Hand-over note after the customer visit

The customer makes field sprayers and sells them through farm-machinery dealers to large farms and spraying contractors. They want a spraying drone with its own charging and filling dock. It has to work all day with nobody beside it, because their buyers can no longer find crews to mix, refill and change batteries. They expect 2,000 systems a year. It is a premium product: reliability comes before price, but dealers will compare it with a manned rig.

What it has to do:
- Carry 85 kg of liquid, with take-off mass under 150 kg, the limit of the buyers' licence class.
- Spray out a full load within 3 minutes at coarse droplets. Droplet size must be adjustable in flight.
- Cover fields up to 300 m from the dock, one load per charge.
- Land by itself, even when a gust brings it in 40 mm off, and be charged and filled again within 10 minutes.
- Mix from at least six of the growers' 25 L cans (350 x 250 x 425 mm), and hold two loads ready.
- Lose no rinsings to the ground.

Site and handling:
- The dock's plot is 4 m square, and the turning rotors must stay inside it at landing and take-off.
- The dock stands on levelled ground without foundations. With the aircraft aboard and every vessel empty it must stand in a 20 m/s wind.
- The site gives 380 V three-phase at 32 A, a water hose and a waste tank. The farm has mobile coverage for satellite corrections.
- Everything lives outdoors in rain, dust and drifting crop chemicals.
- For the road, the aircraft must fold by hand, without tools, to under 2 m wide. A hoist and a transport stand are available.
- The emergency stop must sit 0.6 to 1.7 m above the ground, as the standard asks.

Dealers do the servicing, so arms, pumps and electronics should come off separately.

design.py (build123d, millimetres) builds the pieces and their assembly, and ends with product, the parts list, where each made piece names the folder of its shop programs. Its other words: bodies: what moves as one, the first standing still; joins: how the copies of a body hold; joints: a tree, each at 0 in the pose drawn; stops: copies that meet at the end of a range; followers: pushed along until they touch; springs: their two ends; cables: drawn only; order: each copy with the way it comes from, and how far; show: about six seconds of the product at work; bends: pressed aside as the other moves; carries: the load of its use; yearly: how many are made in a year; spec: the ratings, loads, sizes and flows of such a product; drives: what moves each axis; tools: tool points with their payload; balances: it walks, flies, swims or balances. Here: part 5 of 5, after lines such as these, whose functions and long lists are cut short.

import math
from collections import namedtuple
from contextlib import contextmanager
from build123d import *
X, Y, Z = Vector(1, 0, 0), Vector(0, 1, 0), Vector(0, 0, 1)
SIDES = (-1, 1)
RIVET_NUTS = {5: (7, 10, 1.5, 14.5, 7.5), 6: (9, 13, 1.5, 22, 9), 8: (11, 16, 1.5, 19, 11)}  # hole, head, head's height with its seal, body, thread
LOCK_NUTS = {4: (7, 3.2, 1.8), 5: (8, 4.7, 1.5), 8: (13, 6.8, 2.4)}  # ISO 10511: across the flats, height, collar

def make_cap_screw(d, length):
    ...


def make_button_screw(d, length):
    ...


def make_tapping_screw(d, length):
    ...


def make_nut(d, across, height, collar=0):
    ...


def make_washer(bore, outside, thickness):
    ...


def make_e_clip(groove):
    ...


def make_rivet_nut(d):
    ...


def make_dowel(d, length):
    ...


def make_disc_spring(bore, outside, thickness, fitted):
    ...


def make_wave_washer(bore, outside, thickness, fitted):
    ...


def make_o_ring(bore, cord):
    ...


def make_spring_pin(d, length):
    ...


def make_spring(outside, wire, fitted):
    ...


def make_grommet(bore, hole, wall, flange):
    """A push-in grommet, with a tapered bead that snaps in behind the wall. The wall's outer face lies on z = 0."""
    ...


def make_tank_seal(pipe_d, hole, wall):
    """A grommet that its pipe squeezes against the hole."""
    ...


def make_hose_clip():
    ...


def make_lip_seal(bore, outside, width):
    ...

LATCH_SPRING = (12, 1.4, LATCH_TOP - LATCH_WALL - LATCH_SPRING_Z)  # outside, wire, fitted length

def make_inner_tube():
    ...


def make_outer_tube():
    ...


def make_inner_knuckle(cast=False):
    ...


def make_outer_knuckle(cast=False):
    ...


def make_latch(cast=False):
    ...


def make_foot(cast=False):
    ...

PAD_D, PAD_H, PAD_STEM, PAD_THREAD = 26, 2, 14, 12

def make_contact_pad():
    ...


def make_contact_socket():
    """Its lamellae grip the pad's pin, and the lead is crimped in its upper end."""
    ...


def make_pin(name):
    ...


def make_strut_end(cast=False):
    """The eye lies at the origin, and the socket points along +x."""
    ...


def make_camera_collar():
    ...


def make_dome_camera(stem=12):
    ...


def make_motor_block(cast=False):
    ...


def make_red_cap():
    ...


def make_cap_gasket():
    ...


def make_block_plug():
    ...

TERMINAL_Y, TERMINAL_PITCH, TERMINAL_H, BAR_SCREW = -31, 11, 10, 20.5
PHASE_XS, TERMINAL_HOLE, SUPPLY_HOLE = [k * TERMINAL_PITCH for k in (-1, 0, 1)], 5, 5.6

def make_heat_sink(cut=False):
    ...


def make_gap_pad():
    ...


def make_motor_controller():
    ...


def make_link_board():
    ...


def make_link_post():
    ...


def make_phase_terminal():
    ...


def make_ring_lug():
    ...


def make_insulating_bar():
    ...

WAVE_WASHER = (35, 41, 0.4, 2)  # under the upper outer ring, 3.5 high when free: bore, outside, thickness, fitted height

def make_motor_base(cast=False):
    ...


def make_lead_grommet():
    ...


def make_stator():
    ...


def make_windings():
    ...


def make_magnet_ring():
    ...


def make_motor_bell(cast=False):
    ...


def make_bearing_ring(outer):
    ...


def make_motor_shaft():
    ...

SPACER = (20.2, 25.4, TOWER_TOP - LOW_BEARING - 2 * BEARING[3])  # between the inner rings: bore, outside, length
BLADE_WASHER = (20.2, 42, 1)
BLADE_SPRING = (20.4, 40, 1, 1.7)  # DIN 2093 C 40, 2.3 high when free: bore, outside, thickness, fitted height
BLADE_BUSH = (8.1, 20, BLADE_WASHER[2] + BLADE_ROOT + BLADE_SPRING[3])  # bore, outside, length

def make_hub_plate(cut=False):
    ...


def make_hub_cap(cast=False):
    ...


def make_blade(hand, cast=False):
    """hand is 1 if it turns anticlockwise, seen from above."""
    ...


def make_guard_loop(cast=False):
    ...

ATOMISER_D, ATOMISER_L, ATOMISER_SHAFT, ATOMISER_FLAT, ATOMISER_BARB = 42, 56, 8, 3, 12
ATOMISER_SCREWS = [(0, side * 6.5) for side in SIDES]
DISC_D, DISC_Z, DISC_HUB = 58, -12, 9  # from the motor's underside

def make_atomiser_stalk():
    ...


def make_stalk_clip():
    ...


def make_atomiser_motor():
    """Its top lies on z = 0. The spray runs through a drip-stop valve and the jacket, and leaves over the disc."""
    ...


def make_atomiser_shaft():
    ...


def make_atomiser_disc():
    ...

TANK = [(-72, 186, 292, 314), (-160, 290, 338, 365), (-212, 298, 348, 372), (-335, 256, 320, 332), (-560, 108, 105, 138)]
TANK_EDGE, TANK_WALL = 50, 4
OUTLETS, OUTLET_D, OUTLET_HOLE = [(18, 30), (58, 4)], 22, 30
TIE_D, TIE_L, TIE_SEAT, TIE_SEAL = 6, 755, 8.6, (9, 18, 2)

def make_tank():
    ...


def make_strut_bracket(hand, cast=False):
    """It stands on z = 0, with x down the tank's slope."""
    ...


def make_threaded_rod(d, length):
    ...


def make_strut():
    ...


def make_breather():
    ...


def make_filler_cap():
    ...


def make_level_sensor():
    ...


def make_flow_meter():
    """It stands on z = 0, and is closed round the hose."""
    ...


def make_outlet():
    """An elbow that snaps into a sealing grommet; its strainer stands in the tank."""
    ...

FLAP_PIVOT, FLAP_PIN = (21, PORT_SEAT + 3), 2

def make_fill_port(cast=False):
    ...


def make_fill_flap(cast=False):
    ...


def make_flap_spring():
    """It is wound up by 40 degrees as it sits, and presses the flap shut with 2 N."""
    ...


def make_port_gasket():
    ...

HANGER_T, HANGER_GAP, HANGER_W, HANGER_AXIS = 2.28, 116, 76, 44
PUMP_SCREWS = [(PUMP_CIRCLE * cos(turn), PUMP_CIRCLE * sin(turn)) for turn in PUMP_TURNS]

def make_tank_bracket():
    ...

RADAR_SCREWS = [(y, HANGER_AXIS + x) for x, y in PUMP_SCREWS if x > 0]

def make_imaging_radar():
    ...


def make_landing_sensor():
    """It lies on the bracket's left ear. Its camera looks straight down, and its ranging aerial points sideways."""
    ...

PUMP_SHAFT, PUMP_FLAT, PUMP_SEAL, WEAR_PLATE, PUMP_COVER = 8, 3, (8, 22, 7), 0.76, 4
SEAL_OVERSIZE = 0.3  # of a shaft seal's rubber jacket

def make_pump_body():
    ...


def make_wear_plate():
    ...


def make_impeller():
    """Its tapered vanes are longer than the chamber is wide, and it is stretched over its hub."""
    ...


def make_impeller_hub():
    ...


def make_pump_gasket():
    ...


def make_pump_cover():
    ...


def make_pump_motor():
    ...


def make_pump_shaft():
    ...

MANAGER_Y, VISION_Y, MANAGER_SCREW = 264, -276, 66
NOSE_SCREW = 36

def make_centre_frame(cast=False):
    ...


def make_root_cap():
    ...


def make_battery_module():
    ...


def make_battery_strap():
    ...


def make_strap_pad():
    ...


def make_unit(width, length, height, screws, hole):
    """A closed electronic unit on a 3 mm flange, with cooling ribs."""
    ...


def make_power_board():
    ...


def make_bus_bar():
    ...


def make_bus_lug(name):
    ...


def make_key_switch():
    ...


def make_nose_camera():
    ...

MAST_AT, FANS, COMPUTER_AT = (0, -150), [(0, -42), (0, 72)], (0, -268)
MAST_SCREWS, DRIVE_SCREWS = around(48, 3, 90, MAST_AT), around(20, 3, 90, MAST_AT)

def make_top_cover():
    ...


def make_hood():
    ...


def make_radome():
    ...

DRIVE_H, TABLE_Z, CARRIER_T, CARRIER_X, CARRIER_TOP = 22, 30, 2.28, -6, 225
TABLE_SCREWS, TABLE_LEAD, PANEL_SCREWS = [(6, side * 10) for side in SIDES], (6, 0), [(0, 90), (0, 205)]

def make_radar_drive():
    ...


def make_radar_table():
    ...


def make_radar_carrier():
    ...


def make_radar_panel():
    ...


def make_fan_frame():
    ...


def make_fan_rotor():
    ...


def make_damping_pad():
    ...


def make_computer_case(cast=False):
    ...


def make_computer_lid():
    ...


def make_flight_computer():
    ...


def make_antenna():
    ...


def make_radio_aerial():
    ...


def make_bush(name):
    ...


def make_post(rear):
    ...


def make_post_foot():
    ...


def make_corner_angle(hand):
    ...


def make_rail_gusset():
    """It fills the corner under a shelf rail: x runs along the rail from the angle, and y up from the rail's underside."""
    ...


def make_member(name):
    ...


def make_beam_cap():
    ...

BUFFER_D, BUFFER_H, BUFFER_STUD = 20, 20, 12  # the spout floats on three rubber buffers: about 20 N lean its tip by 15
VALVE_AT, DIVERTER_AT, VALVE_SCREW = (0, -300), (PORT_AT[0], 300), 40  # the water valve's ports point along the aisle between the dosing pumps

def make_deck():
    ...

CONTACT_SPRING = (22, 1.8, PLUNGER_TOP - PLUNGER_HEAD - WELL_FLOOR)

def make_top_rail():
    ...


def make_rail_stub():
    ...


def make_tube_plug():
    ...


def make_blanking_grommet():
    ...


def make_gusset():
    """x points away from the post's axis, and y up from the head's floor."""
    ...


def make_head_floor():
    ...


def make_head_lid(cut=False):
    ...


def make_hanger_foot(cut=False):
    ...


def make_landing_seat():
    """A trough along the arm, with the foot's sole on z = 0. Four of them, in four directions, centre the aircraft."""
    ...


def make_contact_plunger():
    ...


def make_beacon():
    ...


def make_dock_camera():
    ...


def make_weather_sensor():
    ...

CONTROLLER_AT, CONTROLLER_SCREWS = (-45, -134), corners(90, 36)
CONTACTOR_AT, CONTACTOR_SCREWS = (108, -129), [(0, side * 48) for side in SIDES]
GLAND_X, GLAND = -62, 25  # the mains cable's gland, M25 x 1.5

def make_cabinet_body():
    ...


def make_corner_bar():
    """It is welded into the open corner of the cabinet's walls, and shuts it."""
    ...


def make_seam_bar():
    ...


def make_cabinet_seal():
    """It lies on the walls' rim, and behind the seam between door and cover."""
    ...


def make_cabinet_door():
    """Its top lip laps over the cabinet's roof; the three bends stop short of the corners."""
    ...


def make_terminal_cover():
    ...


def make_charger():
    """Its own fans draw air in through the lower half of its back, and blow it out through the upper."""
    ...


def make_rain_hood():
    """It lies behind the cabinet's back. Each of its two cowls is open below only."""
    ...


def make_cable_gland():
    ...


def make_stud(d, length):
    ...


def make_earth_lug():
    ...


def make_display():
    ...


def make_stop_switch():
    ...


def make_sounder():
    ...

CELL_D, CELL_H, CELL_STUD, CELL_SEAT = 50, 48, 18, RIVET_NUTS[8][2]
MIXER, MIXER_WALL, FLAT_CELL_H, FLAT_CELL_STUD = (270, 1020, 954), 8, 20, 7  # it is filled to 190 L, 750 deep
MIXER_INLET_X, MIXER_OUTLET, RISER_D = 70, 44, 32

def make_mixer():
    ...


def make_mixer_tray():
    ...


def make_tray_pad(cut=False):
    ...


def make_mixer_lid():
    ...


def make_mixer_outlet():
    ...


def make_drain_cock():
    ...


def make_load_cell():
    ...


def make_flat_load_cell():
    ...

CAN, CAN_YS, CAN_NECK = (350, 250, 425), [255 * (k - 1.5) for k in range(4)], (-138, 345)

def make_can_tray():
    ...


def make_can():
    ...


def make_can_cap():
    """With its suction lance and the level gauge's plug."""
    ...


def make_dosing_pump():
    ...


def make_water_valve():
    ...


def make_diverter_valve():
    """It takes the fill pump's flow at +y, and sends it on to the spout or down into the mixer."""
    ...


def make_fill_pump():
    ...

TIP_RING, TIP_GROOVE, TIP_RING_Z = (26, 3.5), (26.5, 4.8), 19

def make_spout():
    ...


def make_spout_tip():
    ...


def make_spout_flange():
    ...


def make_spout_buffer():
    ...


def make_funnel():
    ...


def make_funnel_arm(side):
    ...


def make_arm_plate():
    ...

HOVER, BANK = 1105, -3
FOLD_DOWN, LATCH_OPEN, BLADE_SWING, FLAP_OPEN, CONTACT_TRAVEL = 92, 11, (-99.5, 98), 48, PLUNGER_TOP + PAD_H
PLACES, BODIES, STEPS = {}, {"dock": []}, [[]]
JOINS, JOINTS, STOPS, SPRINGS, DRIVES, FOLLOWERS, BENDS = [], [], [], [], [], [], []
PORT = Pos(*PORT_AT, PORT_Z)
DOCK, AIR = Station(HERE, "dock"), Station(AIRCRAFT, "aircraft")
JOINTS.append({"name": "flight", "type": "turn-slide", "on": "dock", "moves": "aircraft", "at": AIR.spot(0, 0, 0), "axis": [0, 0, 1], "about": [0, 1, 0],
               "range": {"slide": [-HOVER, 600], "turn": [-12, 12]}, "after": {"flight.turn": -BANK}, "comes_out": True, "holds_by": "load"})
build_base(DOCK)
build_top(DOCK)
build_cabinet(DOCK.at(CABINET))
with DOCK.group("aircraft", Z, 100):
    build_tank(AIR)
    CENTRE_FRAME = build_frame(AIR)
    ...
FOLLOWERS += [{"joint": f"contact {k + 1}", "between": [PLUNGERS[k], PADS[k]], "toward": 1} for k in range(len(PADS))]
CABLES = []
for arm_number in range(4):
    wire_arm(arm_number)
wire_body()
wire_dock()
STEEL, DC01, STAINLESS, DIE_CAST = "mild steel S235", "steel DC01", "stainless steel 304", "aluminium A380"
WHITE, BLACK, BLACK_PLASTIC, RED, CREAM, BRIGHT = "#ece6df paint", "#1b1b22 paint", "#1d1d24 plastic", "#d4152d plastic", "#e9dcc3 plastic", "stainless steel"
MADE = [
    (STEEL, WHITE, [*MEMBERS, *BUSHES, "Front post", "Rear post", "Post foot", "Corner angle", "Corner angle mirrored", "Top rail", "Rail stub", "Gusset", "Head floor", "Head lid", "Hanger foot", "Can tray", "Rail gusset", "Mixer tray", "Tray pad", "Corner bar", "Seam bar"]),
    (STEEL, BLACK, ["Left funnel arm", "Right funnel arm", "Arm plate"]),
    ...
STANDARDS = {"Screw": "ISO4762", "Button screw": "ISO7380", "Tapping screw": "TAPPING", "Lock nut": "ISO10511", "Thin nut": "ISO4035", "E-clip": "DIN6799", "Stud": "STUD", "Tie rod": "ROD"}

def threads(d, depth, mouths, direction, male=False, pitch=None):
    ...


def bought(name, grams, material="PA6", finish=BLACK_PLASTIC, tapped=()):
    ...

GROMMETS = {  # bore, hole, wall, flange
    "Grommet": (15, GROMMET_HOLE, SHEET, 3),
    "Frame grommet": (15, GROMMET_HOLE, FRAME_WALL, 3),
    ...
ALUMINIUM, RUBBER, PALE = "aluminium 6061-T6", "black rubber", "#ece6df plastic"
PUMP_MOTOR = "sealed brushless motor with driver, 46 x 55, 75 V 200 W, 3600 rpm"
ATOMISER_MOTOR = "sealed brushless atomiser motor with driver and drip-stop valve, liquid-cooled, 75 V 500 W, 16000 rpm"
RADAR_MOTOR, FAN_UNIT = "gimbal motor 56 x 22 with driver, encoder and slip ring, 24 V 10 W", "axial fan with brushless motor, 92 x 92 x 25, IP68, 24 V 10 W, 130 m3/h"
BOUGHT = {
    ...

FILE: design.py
    "Contact socket": bought("insulated high-current socket for a 10 mm pin, crimped, 300 A", 42, "copper", "orange plastic"),
    "Key switch": bought("latching stop button with key release, 22 mm, IP67, 2 NC, 24 V 2 A", 45, "PC", BLACK_PLASTIC, threads(22, 12, [(0, 0, 0)], -Z, True, 1.5)),
    "Vision module": bought("sealed vision computer with four camera inputs, 4G modem and CAN, 24 V 12 W", 190, ALUMINIUM, BLACK),
    "Landing sensor": bought("landing camera with ultra-wideband ranging tag, 5 V 2 W", 60, "PC"),
    "Radio aerial": bought("dipole aerial 700 to 2700 MHz, M12 bulkhead", 25, "ASA", BLACK_PLASTIC, threads(12, 12, [(0, 0, 0)], -Z, True, 1)),
    "Level sensor": bought("snap-in ultrasonic tank level sensor 22 mm, CAN, 24 V 0.5 W", 25, "PP"),
    "Flow meter": bought("clamp-on ultrasonic flow meter for a 14 mm hose, 30 L/min, CAN, 24 V 1 W", 70, "PP"),
    "Filler cap": bought("snap-in filler neck 80 mm with seal and screw cap", 55, "PP", CREAM),
    "Flap spring": {**bought("torsion spring 0.9 x 7, 6 turns, stainless", 0.7, "stainless spring steel 301", BRIGHT), "flexible": True},
    "Block plug": bought("push-in blanking plug 17 mm", 1, "rubber EPDM", RUBBER),
    "Stalk clip": bought("double pipe clip 29 and 14 mm", 4),
    "Large washer M8": bought("large washer ISO 7093 M8 x 24, steel", 6, STEEL, "zinc steel"),
    "Large washer M4": bought("large washer ISO 7093 M4 x 12, stainless", 0.8, STAINLESS, BRIGHT),
    "Blade washer": bought("PTFE washer 20.2 x 42 x 1", 2.3, "PTFE", "white plastic"),
    "Blade spring": bought("disc spring DIN 2093 C, 40 x 20.4 x 1, 1020 N, zinc flake", 7.3, "spring steel", "zinc steel"),
    "Spring pin": bought("slotted spring pin ISO 8752 6 x 30, heavy duty, stainless", 4, "stainless steel 420", BRIGHT),
    "Grooved pin": bought("grooved pin ISO 8740 2 x 20, stainless", 0.5, "stainless steel 316", BRIGHT),
    "Sealing nut": bought("sealing lock nut M6 with a polyamide ring for thread and face, stainless", 3, STAINLESS, BRIGHT, threads(TIE_D, 6, [(0, 0, 0)], Z)),
    "Rod seal": bought("flat sealing ring 9 x 18 x 2, fkm", 0.7, "rubber FKM", RUBBER),
    "Hose clip": bought("stepless ear clip 15.7, stainless", 2, STAINLESS, BRIGHT),
    **{f"Rivet nut M{d}": bought(f"blind rivet nut M{d}, flat head with sealing ring, closed end, stainless", grams, STAINLESS, BRIGHT, threads(d, RIVET_NUTS[d][4], [(0, 0, RIVET_NUTS[d][4] - RIVET_NUTS[d][3])], -Z)) for d, grams in ((5, 2.5), (6, 6), (8, 8))},
    "Phase terminal": bought("board terminal strip, 3 poles, M4, 150 A", 22, "PA6", BLACK_PLASTIC, threads(4, 9, [(x, 0, TERMINAL_H) for x in PHASE_XS], -Z) + threads(3, 9, [(side * BAR_SCREW, 0, TERMINAL_H) for side in SIDES], -Z)),
    "Ring lug": bought("tubular cable lug 16 mm2, M4, narrow", 4.5, "copper", "tin"),
    "Battery module": bought("fast-charge lithium battery pack with air ducts, 6S 22 Ah, 22.2 V, 2.4 mOhm, 12.5C charge, 30C discharge, with thermistors", 3900, "PC", "#2c3038 plastic"),
    "Battery manager": bought("battery management unit 18S with protection, main switch, charge switch, two stop inputs and fuse, 75 V 600 A", 420, ALUMINIUM, BLACK),
    "Pump motor": bought(PUMP_MOTOR, 370, ALUMINIUM, BLACK, threads(4, 8, [(x, y, -HANGER_T) for x, y in PUMP_SCREWS], -Z)),
    "Pump shaft": bought(PUMP_MOTOR, 28, STAINLESS, BRIGHT),
    "Shaft seal": bought("rotary shaft seal 8 x 22 x 7 with a pressure lip, 3 bar, fkm", 3, "rubber FKM", RUBBER),
    "Spout ring": {"bought": "ORING 26x3.5", "material": "rubber FKM"},
    "Spout buffer": bought("rubber buffer 20 x 20, M5 stud and M5 thread, 60 N/mm", 15, "rubber NR", RUBBER, threads(5, BUFFER_STUD, [(0, 0, 0)], -Z, True) + threads(5, 8, [(0, 0, BUFFER_H)], -Z)),
    "Outlet": bought("snap-in tank elbow 22 mm with strainer, barb for a 10 mm hose", 14, "PP"),
    "Outlet seal": bought("tank seal grommet 22 x 30", 5, "rubber FKM", RUBBER),
    "Breather": bought("snap-in tank breather and overflow 32 mm", 45, "PP", CREAM),
    "Atomiser motor": bought(ATOMISER_MOTOR, 260, ALUMINIUM, BLACK, threads(3, 8, [(x, y, 0) for x, y in ATOMISER_SCREWS], -Z)),
    "Atomiser shaft": bought(ATOMISER_MOTOR, 17, STAINLESS, BRIGHT, threads(4, 12, [(0, 0, DISC_Z - ATOMISER_L + 0.3)], Z)),
    "Imaging radar": bought("imaging radar 77 GHz, 24 V 12 W", 380, "PC", BLACK_PLASTIC, [t for side in SIDES for t in threads(4, 10, [(x, side * HANGER_GAP / 2, z) for x, z in RADAR_SCREWS], -side * Y)]),
    "Nose camera": bought("pilot camera with two lamps, 24 V 12 W", 110, "PC", BLACK_PLASTIC, threads(4, 10, [(side * NOSE_SCREW, 0, 0) for side in SIDES], Z)),
    "Dome camera": bought("fisheye camera, 5 V 1 W", 35, "PC"),
    "Antenna": bought("dual-band helical RTK antenna, M12 bulkhead, 3 to 5 V 0.2 W", 45, "ASA", BLACK_PLASTIC, threads(12, 12, [(0, 0, 0)], -Z, True, 1)),
    "Radar drive": bought(RADAR_MOTOR, 95, ALUMINIUM, BLACK, threads(3, 8, [(x - MAST_AT[0], y - MAST_AT[1], 0) for x, y in DRIVE_SCREWS], Z)),
    "Radar table": bought(RADAR_MOTOR, 45, ALUMINIUM, BLACK, threads(3, 7, [(x, y, TABLE_Z) for x, y in TABLE_SCREWS], -Z)),
    "Radar panel": bought("radar front end 24 GHz, 24 V 5 W", 120, "PC", BLACK_PLASTIC, threads(3, 8, [(CARRIER_X, y, z) for y, z in PANEL_SCREWS], X)),
    "Fan frame": bought(FAN_UNIT, 85, "PBT-GF30"),
    "Fan rotor": bought(FAN_UNIT, 40, "PBT-GF30"),
    **{name: bought(f"push-in cable grommet {bore} x {hole}, for a wall of {wall:.2g}", hole / 10, "rubber EPDM", RUBBER) for name, (bore, hole, wall, _) in GROMMETS.items()},
    "Lead grommet": bought("oval rubber grommet 11 x 25 for three 6 mm leads", 1, "silicone", RUBBER),
    "Cable gland": bought("cable gland M25 x 1.5, cable 9 to 17 mm, nylon, IP68", 19, "PA6", BLACK_PLASTIC, threads(GLAND, 9, [(0, 0, 0)], -Z, True, 1.5)),
    "Gland nut": bought("locknut M25 x 1.5 for a cable gland, nylon", 3, "PA6", BLACK_PLASTIC, threads(GLAND, 6, [(0, 0, 0)], Z, False, 1.5)),
    "Earth lug": bought("bare ring terminal 6 mm2, M5", 2.2, "copper", "tin"),
    "Tube plug": bought("ribbed tube plug 1 1/4 x 2 1/2 inch", 9, "LDPE"),
    "Rail plug": bought("push-in blanking grommet 20 mm", 2, "rubber EPDM", RUBBER),
    "Mixer outlet": bought("snap-in tank outlet 32 mm with hose tail", 20, "PP"),
    "Drain cock": bought("snap-in drain cock DN25 with hose tail", 130, "PP"),
    "Mixer lid": bought("snap-in inspection hatch 92 mm with vented screw lid", 90, "PP", PALE),
    "Rain hood": bought("double rain hood with filter mats and gasket, for the charger, IP56", 520, "ASA", PALE),
    "Sounder": bought("warning sounder with lamp, 22 mm, IP65, 24 V 3 W", 70, "PC", PALE, threads(22, 12, [(0, 0, 0)], -Z, True, 1.5)),
    "Tank seal": bought("tank seal grommet 32 x 44", 9, "rubber FKM", RUBBER),
    "Load cell": bought("compression load cell 100 kg, M8, 5 V", 420, STAINLESS, BRIGHT, threads(8, CELL_STUD, [(0, 0, 0)], -Z, True) + threads(8, 14, [(0, 0, CELL_H)], -Z)),
    "Flat load cell": bought("flat load cell 100 kg for tension and compression, M8, 5 V", 240, STAINLESS, BRIGHT, threads(8, 14, [(0, 0, 0)], Z) + threads(8, FLAT_CELL_STUD, [(0, 0, FLAT_CELL_H)], Z, True)),
    "Can": bought("stacking can 25 L", 1150, "HDPE", "#f1ebde plastic", threads(50, 18, [(CAN_NECK[0], 0, CAN_NECK[1] + 2)], Z, True, 6)),
    "Can cap": bought("can cap with suction lance and level gauge", 130, "PP", BLACK_PLASTIC, threads(50, 18, [(0, 0, 2)], Z, False, 6)),
    "Dosing pump": bought("peristaltic dosing pump, 24 V 30 W, 2 L/min", 750, "PP"),
    "Water valve": bought("solenoid water valve with flow meter, 24 V 8 W", 700, "PA6", BLACK_PLASTIC, threads(5, 12, [(side * VALVE_SCREW, 0, 0) for side in SIDES], -Z)),
    "Diverter valve": bought("motorised three-way ball valve DN25, 24 V 10 W", 900, "PP", BLACK_PLASTIC, threads(5, 12, [(side * VALVE_SCREW, 0, 0) for side in SIDES], -Z)),
    "Fill pump": bought("brushless centrifugal pump, 24 V 400 W, 60 L/min", 2100, "PP"),
    "Beacon": bought("landing beacon: ultra-wideband anchor and 868 MHz radio, 24 V 3 W", 180, "ASA", PALE),
    "Dock camera": bought("dome camera, 24 V 3 W", 60, "PC"),
    "Weather sensor": bought("wind and humidity sensor on its bracket, 24 V 1 W", 320, "ASA", PALE),
    "Charger": bought("battery charger 380 V to 75 V, 18 kW, with 24 V 40 A output and fans in a sealed duct through its gasketed back", 9500, ALUMINIUM, "aluminium"),
    "Dock controller": bought("controller with its own mains supply, 12 load cell inputs and 10 pump outputs, 10 W", 650, ALUMINIUM, "aluminium"),
    "Contactor": bought("three-pole contactor with fuses and an earth terminal, 380 V 40 A, coil 380 V", 520, "PA6", "grey plastic"),
    "Display": bought("display module 3.2 inch, 5 V 1 W", 60, "PC"),
    "Stop switch": bought("latching stop switch with guard, 22 mm, IP65, 3 NC, 400 V 6 A", 90, "PC", PALE, threads(22, 12, [(0, 0, 0)], -Z, True, 1.5)),
    "Switch nut": bought("panel nut M22 x 1.5", 3, "PA6", BLACK_PLASTIC, threads(22, 6, [(0, 0, 0)], Z, False, 1.5)),
}
PIECES = {name: {"folder": name.lower().replace(" ", "_"), "material": material, "finish": finish} for material, finish, names in MADE for name in names}
PIECES["Contact pad"]["threads"] = threads(PAD_THREAD, PAD_STEM - 4, [(0, 0, 3)], Z, True, 1)
PIECES |= BOUGHT
for name_ in PLACES:  # the aircraft's screws that go into metal have a locking patch, which isn't drawn
    kind_, _, size_ = name_.rpartition(" ")
    if kind_ in STANDARDS:
        PIECES[name_] = {"bought": f"{STANDARDS[kind_]} {size_}", "material": "stainless steel 316", "finish": BRIGHT}


def copies(piece, shape):
    return [place * shape for place in PLACES[piece]]


if __name__ == "__main__":
    assembly = Compound(children=[
        *copies("Side rail", make_member("Side rail")),  # Side rail
        *copies("Corner angle", make_corner_angle(1)),  # Corner angle
        *copies("Corner angle mirrored", make_corner_angle(-1)),  # Corner angle mirrored
        *copies("Rail gusset", make_rail_gusset()),  # Rail gusset
        *copies("Shelf bearer", make_member("Shelf bearer")),  # Shelf bearer
        *copies("Mixer beam", make_member("Mixer beam")),  # Mixer beam
        *copies("Beam cap", make_beam_cap()),  # Beam cap
        *copies("Beam bush", make_bush("Beam bush")),  # Beam bush
        *copies("Rivet nut M8", make_rivet_nut(8)),  # Rivet nut M8
        *copies("Front post", make_post(rear=False)),  # Front post
        *copies("Post foot", make_post_foot()),  # Post foot
        *copies("Post bush", make_bush("Post bush")),  # Post bush
        *copies("Grommet", make_grommet(*GROMMETS["Grommet"])),  # Grommet
        *copies("Rear post", make_post(rear=True)),  # Rear post
        *copies("Fill pump", make_fill_pump()),  # Fill pump
        *copies("Load cell", make_load_cell()),  # Load cell
        *copies("Mixer", make_mixer()),  # Mixer
        *copies("Tank seal", make_tank_seal(RISER_D, MIXER_OUTLET, MIXER_WALL)),  # Tank seal

        *copies("Flat load cell", make_flat_load_cell()),  # Flat load cell
        *copies("Mixer tray", make_mixer_tray()),  # Mixer tray
        *copies("Tray pad", make_tray_pad()),  # Tray pad
        *copies("Mixer outlet", make_mixer_outlet()),  # Mixer outlet
        *copies("Drain cock", make_drain_cock()),  # Drain cock
        *copies("Mixer lid", make_mixer_lid()),  # Mixer lid
        *copies("Rivet nut M6", make_rivet_nut(6)),  # Rivet nut M6
        *copies("Button screw M6x25", make_button_screw(6, 25)),  # Button screw M6x25
        *copies("Can tray", make_can_tray()),  # Can tray
        *copies("Can", make_can()),  # Can
        *copies("Can cap", make_can_cap()),  # Can cap
        *copies("Deck rail", make_member("Deck rail")),  # Deck rail
        *copies("Deck bearer", make_member("Deck bearer")),  # Deck bearer
        *copies("Rail bush", make_bush("Rail bush")),  # Rail bush
        *copies("Deck", make_deck()),  # Deck
        *copies("Earth lug", make_earth_lug()),  # Earth lug
        *copies("Dosing pump", make_dosing_pump()),  # Dosing pump
        *copies("Water valve", make_water_valve()),  # Water valve
        *copies("Diverter valve", make_diverter_valve()),  # Diverter valve
        *copies("Spout buffer", make_spout_buffer()),  # Spout buffer
        *copies("Spout ring", make_o_ring(*TIP_RING)),  # Spout ring
        *copies("Spout", make_spout()),  # Spout
        *copies("Spout flange", make_spout_flange()),  # Spout flange
        *copies("Spout tip", make_spout_tip()),  # Spout tip
        *copies("Arm plate", make_arm_plate()),  # Arm plate
        *copies("Left funnel arm", make_funnel_arm(-1)),  # Left funnel arm
        *copies("Funnel", make_funnel()),  # Funnel
        *copies("Right funnel arm", make_funnel_arm(1)),  # Right funnel arm
        *copies("Head floor", make_head_floor()),  # Head floor
        *copies("Sleeve", make_member("Sleeve")),  # Sleeve
        *copies("Gusset", make_gusset()),  # Gusset
        *copies("Head box", make_member("Head box")),  # Head box
        *copies("Head lid", make_head_lid()),  # Head lid
        *copies("Rail stub", make_rail_stub()),  # Rail stub
        *copies("Top rail", make_top_rail()),  # Top rail
        *copies("Side beam", make_member("Side beam")),  # Side beam
        *copies("Hanger", make_member("Hanger")),  # Hanger
        *copies("Hanger foot", make_hanger_foot()),  # Hanger foot
        *copies("Middle post", make_member("Middle post")),  # Middle post
        *copies("Tube plug", make_tube_plug()),  # Tube plug
        *copies("Rail plug", make_blanking_grommet()),  # Rail plug
        *copies("Landing seat", make_landing_seat()),  # Landing seat
        *copies("Contact spring", make_spring(*CONTACT_SPRING)),  # Contact spring
        *copies("Contact plunger", make_contact_plunger()),  # Contact plunger
        *copies("Beacon", make_beacon()),  # Beacon
        *copies("Dock camera", make_dock_camera()),  # Dock camera
        *copies("Weather sensor", make_weather_sensor()),  # Weather sensor
        *copies("Cabinet body", make_cabinet_body()),  # Cabinet body
        *copies("Corner bar", make_corner_bar()),  # Corner bar
        *copies("Seam bar", make_seam_bar()),  # Seam bar
        *copies("Cabinet seal", make_cabinet_seal()),  # Cabinet seal
        *copies("Rain hood", make_rain_hood()),  # Rain hood
        *copies("Sounder", make_sounder()),  # Sounder
        *copies("Cable seal 4", make_grommet(*GROMMETS["Cable seal 4"])),  # Cable seal 4
        *copies("Cable seal 7", make_grommet(*GROMMETS["Cable seal 7"])),  # Cable seal 7
        *copies("Cable seal 12", make_grommet(*GROMMETS["Cable seal 12"])),  # Cable seal 12
        *copies("Charger", make_charger()),  # Charger
        *copies("Dock controller", make_unit(164, 96, 40, CONTROLLER_SCREWS, 4.8)),  # Dock controller
        *copies("Contactor", make_unit(64, 80, 72, CONTACTOR_SCREWS, 4.8)),  # Contactor
        *copies("Stop switch", make_stop_switch()),  # Stop switch
        *copies("Switch nut", make_nut(22, 27, 6)),  # Switch nut
        *copies("Cable gland", make_cable_gland()),  # Cable gland
        *copies("Gland nut", make_nut(GLAND, 32, 6)),  # Gland nut
        *copies("Cabinet door", make_cabinet_door()),  # Cabinet door
        *copies("Display", make_display()),  # Display
        *copies("Terminal cover", make_terminal_cover()),  # Terminal cover
        *copies("Tank", make_tank()),  # Tank
        *copies("Rivet nut M5", make_rivet_nut(5)),  # Rivet nut M5
        *copies("Breather", make_breather()),  # Breather
        *copies("Filler cap", make_filler_cap()),  # Filler cap
        *copies("Level sensor", make_level_sensor()),  # Level sensor
        *copies("Flow meter", make_flow_meter()),  # Flow meter
        *copies("Outlet seal", make_tank_seal(OUTLET_D, OUTLET_HOLE, TANK_WALL)),  # Outlet seal
        *copies("Outlet", make_outlet()),  # Outlet
        *copies("Hose clip", make_hose_clip()),  # Hose clip
        *copies("Port gasket", make_port_gasket()),  # Port gasket
        *copies("Fill port", make_fill_port()),  # Fill port
        *copies("Flap spring", make_flap_spring()),  # Flap spring
        *copies("Fill flap", make_fill_flap()),  # Fill flap
        *copies("Grooved pin", make_dowel(FLAP_PIN + 0.08, 20)),  # Grooved pin
        *copies("Tank bracket", make_tank_bracket()),  # Tank bracket
        *copies("Imaging radar", make_imaging_radar()),  # Imaging radar
        *copies("Landing sensor", make_landing_sensor()),  # Landing sensor
        *copies("Pump motor", make_pump_motor()),  # Pump motor
        *copies("Pump shaft", make_pump_shaft()),  # Pump shaft
        *copies("Pump body", make_pump_body()),  # Pump body
        *copies("Shaft seal", make_lip_seal(PUMP_SEAL[0], PUMP_SEAL[1] + SEAL_OVERSIZE, PUMP_SEAL[2])),  # Shaft seal
        *copies("Wear plate", make_wear_plate()),  # Wear plate
        *copies("Impeller hub", make_impeller_hub()),  # Impeller hub
        *copies("Impeller", make_impeller()),  # Impeller
        *copies("Pump gasket", make_pump_gasket()),  # Pump gasket
        *copies("Pump cover", make_pump_cover()),  # Pump cover
        *copies("Rod seal", make_washer(*TIE_SEAL)),  # Rod seal
        *copies("Left strut bracket", make_strut_bracket(1)),  # Left strut bracket
        *copies("Right strut bracket", make_strut_bracket(-1)),  # Right strut bracket
        *copies("Sealing nut", make_nut(TIE_D, 10, 6)),  # Sealing nut
        *copies("Centre frame", make_centre_frame()),  # Centre frame
        *copies("Frame grommet", make_grommet(*GROMMETS["Frame grommet"])),  # Frame grommet
        *copies("Nose camera", make_nose_camera()),  # Nose camera
        *copies("Power board", make_power_board()),  # Power board
        *copies("Bus bar", make_bus_bar()),  # Bus bar
        *copies("Arm lug", make_bus_lug("Arm lug")),  # Arm lug
        *copies("Battery lug", make_bus_lug("Battery lug")),  # Battery lug
        *copies("Key switch", make_key_switch()),  # Key switch
        *copies("Vision module", make_unit(110, 40, 30, [(side * MANAGER_SCREW, 0) for side in SIDES], 4.5)),  # Vision module
        *copies("Battery module", make_battery_module()),  # Battery module
        *copies("Battery strap", make_battery_strap()),  # Battery strap
        *copies("Strap pad", make_strap_pad()),  # Strap pad
        *copies("Battery manager", make_unit(110, 56, 30, [(side * MANAGER_SCREW, 0) for side in SIDES], 4.5)),  # Battery manager
        *copies("Inner tube", make_inner_tube()),  # Inner tube
        *copies("Inner knuckle", make_inner_knuckle()),  # Inner knuckle
        *copies("Knuckle grommet", make_grommet(*GROMMETS["Knuckle grommet"])),  # Knuckle grommet
        *copies("Root cap", make_root_cap()),  # Root cap
        *copies("Strut", make_strut()),  # Strut
        *copies("Strut end", make_strut_end()),  # Strut end
        *copies("Spring pin", make_spring_pin(6, 30)),  # Spring pin
        *copies("Bracket pin", make_pin("Bracket pin")),  # Bracket pin
        *copies("Foot", make_foot()),  # Foot
        *copies("Contact pad", make_contact_pad()),  # Contact pad
        *copies("Contact socket", make_contact_socket()),  # Contact socket
        *copies("Foot pin", make_pin("Foot pin")),  # Foot pin
        *copies("Camera collar", make_camera_collar()),  # Camera collar
        *copies("Dome camera", make_dome_camera()),  # Dome camera
        *copies("Outer tube", make_outer_tube()),  # Outer tube
        *copies("Outer knuckle", make_outer_knuckle()),  # Outer knuckle
        *copies("Motor block", make_motor_block()),  # Motor block
        *copies("Motor base", make_motor_base()),  # Motor base
        *copies("Lead grommet", make_lead_grommet()),  # Lead grommet
        *copies("Bearing outer ring", make_bearing_ring(outer=True)),  # Bearing outer ring
        *copies("Bearing inner ring", make_bearing_ring(outer=False)),  # Bearing inner ring
        *copies("Bearing spacer", make_washer(*SPACER)),  # Bearing spacer
        *copies("Wave washer", make_wave_washer(*WAVE_WASHER)),  # Wave washer
        *copies("Stator", make_stator()),  # Stator
        *copies("Windings", make_windings()),  # Windings
        *copies("Motor bell", make_motor_bell()),  # Motor bell
        *copies("Magnet ring", make_magnet_ring()),  # Magnet ring
        *copies("Motor shaft", make_motor_shaft()),  # Motor shaft
        *copies("Large washer M8", make_washer(8.4, 24, 2)),  # Large washer M8
        *copies("Heat sink", make_heat_sink()),  # Heat sink
        *copies("Gap pad", make_gap_pad()),  # Gap pad
        *copies("Motor controller", make_motor_controller()),  # Motor controller
        *copies("Link post", make_link_post()),  # Link post
        *copies("Link board", make_link_board()),  # Link board
        *copies("Phase terminal", make_phase_terminal()),  # Phase terminal
        *copies("Ring lug", make_ring_lug()),  # Ring lug
        *copies("Insulating bar", make_insulating_bar()),  # Insulating bar
        *copies("Red cap", make_red_cap()),  # Red cap
        *copies("Cap gasket", make_cap_gasket()),  # Cap gasket
        *copies("Block plug", make_block_plug()),  # Block plug
        *copies("Guard loop", make_guard_loop()),  # Guard loop
        *copies("Fold pin", make_pin("Fold pin")),  # Fold pin
        *copies("Latch spring", make_spring(*LATCH_SPRING)),  # Latch spring
        *copies("Latch", make_latch()),  # Latch
        *copies("Latch pin", make_pin("Latch pin")),  # Latch pin
        *copies("Block grommet", make_grommet(*GROMMETS["Block grommet"])),  # Block grommet
        *copies("Stalk grommet", make_grommet(*GROMMETS["Stalk grommet"])),  # Stalk grommet
        *copies("Atomiser stalk", make_atomiser_stalk()),  # Atomiser stalk
        *copies("Stalk clip", make_stalk_clip()),  # Stalk clip
        *copies("Atomiser motor", make_atomiser_motor()),  # Atomiser motor
        *copies("Atomiser shaft", make_atomiser_shaft()),  # Atomiser shaft
        *copies("Atomiser disc", make_atomiser_disc()),  # Atomiser disc
        *copies("Large washer M4", make_washer(4.3, 12, 1)),  # Large washer M4
        *copies("Top cover", make_top_cover()),  # Top cover
        *copies("Antenna", make_antenna()),  # Antenna
        *copies("Radio aerial", make_radio_aerial()),  # Radio aerial
        *copies("Radar drive", make_radar_drive()),  # Radar drive
        *copies("Radar table", make_radar_table()),  # Radar table
        *copies("Radar carrier", make_radar_carrier()),  # Radar carrier
        *copies("Radar panel", make_radar_panel()),  # Radar panel
        *copies("Radome", make_radome()),  # Radome
        *copies("Fan frame", make_fan_frame()),  # Fan frame
        *copies("Fan rotor", make_fan_rotor()),  # Fan rotor
        *copies("Damping pad", make_damping_pad()),  # Damping pad
        *copies("Computer case", make_computer_case()),  # Computer case
        *copies("Case grommet", make_grommet(*GROMMETS["Case grommet"])),  # Case grommet
        *copies("Flight computer", make_flight_computer()),  # Flight computer
        *copies("Computer lid", make_computer_lid()),  # Computer lid
        *copies("Hood", make_hood()),  # Hood
        *copies("Hub plate", make_hub_plate()),  # Hub plate
        *copies("Blade bush", make_washer(*BLADE_BUSH)),  # Blade bush
        *copies("Blade washer", make_washer(*BLADE_WASHER)),  # Blade washer
        *copies("Clockwise blade", make_blade(-1)),  # Clockwise blade
        *copies("Blade spring", make_disc_spring(*BLADE_SPRING)),  # Blade spring
        *copies("Hub cap", make_hub_cap()),  # Hub cap
        *copies("Anticlockwise blade", make_blade(1)),  # Anticlockwise blade
        *copies("Button screw M3x8", make_button_screw(3, 8)),  # Button screw M3x8
        *copies("Button screw M4x8", make_button_screw(4, 8)),  # Button screw M4x8
        *copies("Button screw M4x10", make_button_screw(4, 10)),  # Button screw M4x10
        *copies("Button screw M4x12", make_button_screw(4, 12)),  # Button screw M4x12
        *copies("Button screw M4x16", make_button_screw(4, 16)),  # Button screw M4x16
        *copies("Button screw M8x12", make_button_screw(8, 12)),  # Button screw M8x12
        *copies("Button screw M8x80", make_button_screw(8, 80)),  # Button screw M8x80
        *copies("Button screw M8x90", make_button_screw(8, 90)),  # Button screw M8x90
        *copies("E-clip 5", make_e_clip(5)),  # E-clip 5
        *copies("E-clip 7", make_e_clip(7)),  # E-clip 7
        *copies("E-clip 8", make_e_clip(8)),  # E-clip 8
        *copies("E-clip 9", make_e_clip(9)),  # E-clip 9
        *copies("Lock nut M4", make_nut(4, *LOCK_NUTS[4])),  # Lock nut M4
        *copies("Lock nut M5", make_nut(5, *LOCK_NUTS[5])),  # Lock nut M5
        *copies("Lock nut M8", make_nut(8, *LOCK_NUTS[8])),  # Lock nut M8
        *copies("Screw M3x6", make_cap_screw(3, 6)),  # Screw M3x6
        *copies("Screw M3x8", make_cap_screw(3, 8)),  # Screw M3x8
        *copies("Screw M3x14", make_cap_screw(3, 14)),  # Screw M3x14
        *copies("Screw M4x10", make_cap_screw(4, 10)),  # Screw M4x10
        *copies("Screw M4x12", make_cap_screw(4, 12)),  # Screw M4x12
        *copies("Screw M4x16", make_cap_screw(4, 16)),  # Screw M4x16
        *copies("Screw M4x55", make_cap_screw(4, 55)),  # Screw M4x55
        *copies("Screw M5x10", make_cap_screw(5, 10)),  # Screw M5x10
        *copies("Screw M5x12", make_cap_screw(5, 12)),  # Screw M5x12
        *copies("Screw M5x16", make_cap_screw(5, 16)),  # Screw M5x16
        *copies("Screw M5x20", make_cap_screw(5, 20)),  # Screw M5x20
        *copies("Screw M6x10", make_cap_screw(6, 10)),  # Screw M6x10
        *copies("Screw M6x16", make_cap_screw(6, 16)),  # Screw M6x16
        *copies("Screw M6x20", make_cap_screw(6, 20)),  # Screw M6x20
        *copies("Screw M8x20", make_cap_screw(8, 20)),  # Screw M8x20
        *copies("Screw M8x25", make_cap_screw(8, 25)),  # Screw M8x25
        *copies("Screw M8x45", make_cap_screw(8, 45)),  # Screw M8x45
        *copies("Screw M8x50", make_cap_screw(8, 50)),  # Screw M8x50
        *copies("Screw M8x75", make_cap_screw(8, 75)),  # Screw M8x75
        *copies("Screw M8x120", make_cap_screw(8, 120)),  # Screw M8x120
        *copies("Stud M5x12", make_stud(5, 12)),  # Stud M5x12
        *copies("Tapping screw 4.2x9.5", make_tapping_screw(4.2, 9.5)),  # Tapping screw 4.2x9.5
        *copies("Tapping screw 4.2x13", make_tapping_screw(4.2, 13)),  # Tapping screw 4.2x13
        *copies("Tapping screw 4.2x38", make_tapping_screw(4.2, 38)),  # Tapping screw 4.2x38
        *copies("Tapping screw 4.8x13", make_tapping_screw(4.8, 13)),  # Tapping screw 4.8x13
        *copies("Thin nut M12x1", make_nut(12, 18, 6)),  # Thin nut M12x1
        *copies("Tie rod M6x755", make_threaded_rod(TIE_D, TIE_L)),  # Tie rod M6x755
    ])

SPIN = [f"rotor {k}" for k in (1, 2, 3, 4)] + ["radar", "fan 1", "fan 2"]
SPRAY = ["atomiser 1", "atomiser 2", "pump 1", "pump 2"]

product = {
    "name": "Spraying drone with its charging and filling dock",
    "yearly": 2000,
    "pieces": PIECES,
    "bodies": BODIES,
    "joins": JOINS,
    "joints": JOINTS,
    "stops": STOPS,
    "springs": SPRINGS,
    "followers": FOLLOWERS,
    "bends": BENDS,
    "drives": DRIVES,
    "tools": [{"on": "Tank-1", "at": AIR.spot(0, 0, TANK[2][0] - 60), "payload_kg": 85}],
    "balances": True,
    "carries": [{"on": [f"Landing seat-{k}" for k in (1, 2, 3, 4)], "newtons": 1450}],  # the filled aircraft
    # Rails. Aircraft: 67 V from three modules in series, by 70 mm2 through the battery manager (switch, fuse, protection) to the bus bars, 270 A in hover and 580 A at most;
    # 67 V through a 10 A time-lag fuse and a socket of two 9 A contacts a pole to each pump (3 A, 8.4 at most) and each atomiser (7.5 A, 12.5 at most);
    # 24 V from the power board's five converters, 1 A from each of four and 0.5 A for the nose camera and its lamps; 3.3 V in the flight computer; the small cameras' supplies from the vision module.
    # Each rotor: two 16 mm2 cores (145 A at most) and a CAN pair through the arm to the link board and motor controller, three phase leads (104 A in hover, 189 at most); no brake and no encoder.
    # The controller measures each phase's current and its own heat, and limits both. Controller, link board and power board are coated against spray.
    # Pumps, atomisers, radar drive, radars, fans, flow meters and level sensor have their drivers built in, and take supply and CAN from the power board.
    # Both RTK antennas and the control link's aerial end at the flight computer; the four cameras and the mobile aerial, which brings the RTK corrections, at the vision module.
    # It lands by RTK (10 to 20 mm, and the heading from the two antennas), by ranging to the dock's beacons and by its landing camera; the seats take up 52 mm.
    # The battery is charged through the two front feet, by 50 mm2. Plus, on the left, goes through the manager's charge switch, so the feet are dead in flight.
    # It loses 525 W in hover and 415 W on charge; two fans blow about 130 m3/h through its ducts, and the manager cuts the charging current back from 55 C.
    # Dock: 380 V 32 A through the fused contactor to the charger; 75 V 240 A to the front plungers, once the charger finds the battery on them;
    # 24 V 40 A to pumps and valves. The controller, with load cells and sensors, is fed ahead of the contactor. The supply brings its own residual-current breaker. Cabinet, door, cover and deck are earthed.
    # Stop: the dock's switch opens the contactor's coil (charger, pumps, valves) and the loop through the two rear feet, without which the manager of a seated aircraft
    # keeps its main switch open, so that all drives are dead; its third contact has the controller radio "hold" to an aircraft in flight.
    # The key switch on the aircraft's left side wakes the manager, and locks all drives out when it is pressed.
    # Liquid: water valve and dosing pumps, mixer, fill pump, diverter (back into the mixer to stir, or on), spout, flap, tank, outlets, pumps, flow meters, atomisers.
    # The level sensor ends filling at 85 L and spraying before the pumps run dry. The funnels and the mixer's drain cock lead to the waste hose.
    "cables": CABLES,
    "order": STEPS[0],
    "show": [
        {"move": {"flight.slide": 300, "flight.turn": 8, **dict.fromkeys(SPIN + SPRAY, 1080)}, "seconds": 1.5, "steady": True},
        {"move": {"flight.slide": -500, "flight.turn": -BANK, **dict.fromkeys(SPIN, 2160)}, "seconds": 1.5, "steady": True},
        {"move": {"flight.slide": -HOVER, **dict.fromkeys(SPIN, 2880)}, "seconds": 1.2},
        {"move": {"fill flap": FLAP_OPEN}, "seconds": 0.5},
        {"move": {"fill flap": 0}, "seconds": 0.5},
        {"move": {"flight.slide": -300, **dict.fromkeys(SPIN, 3960)}, "seconds": 1.3, "steady": True},
    ],
    "spec": {
        "grams": 262000,  # an estimate: 62 kg for the empty aircraft, and 200 kg for the dock with its empty liquid unit
        "volts": 67,
        "loads": [{"on": "Motor block-1", "newtons": 570, "way": [0, 0, 1]}],  # a rotor at 2300 rpm
        "flows": [{"of": "water", "bar": 0.5, "in": AIR.at(PORT).spot(0, 0, -8), "out": AIR.at(PORT).spot(0, 0, 60), "open": {"fill flap": FLAP_OPEN}, "shut": {"fill flap": 0}, "bore": 16}],
    },
}
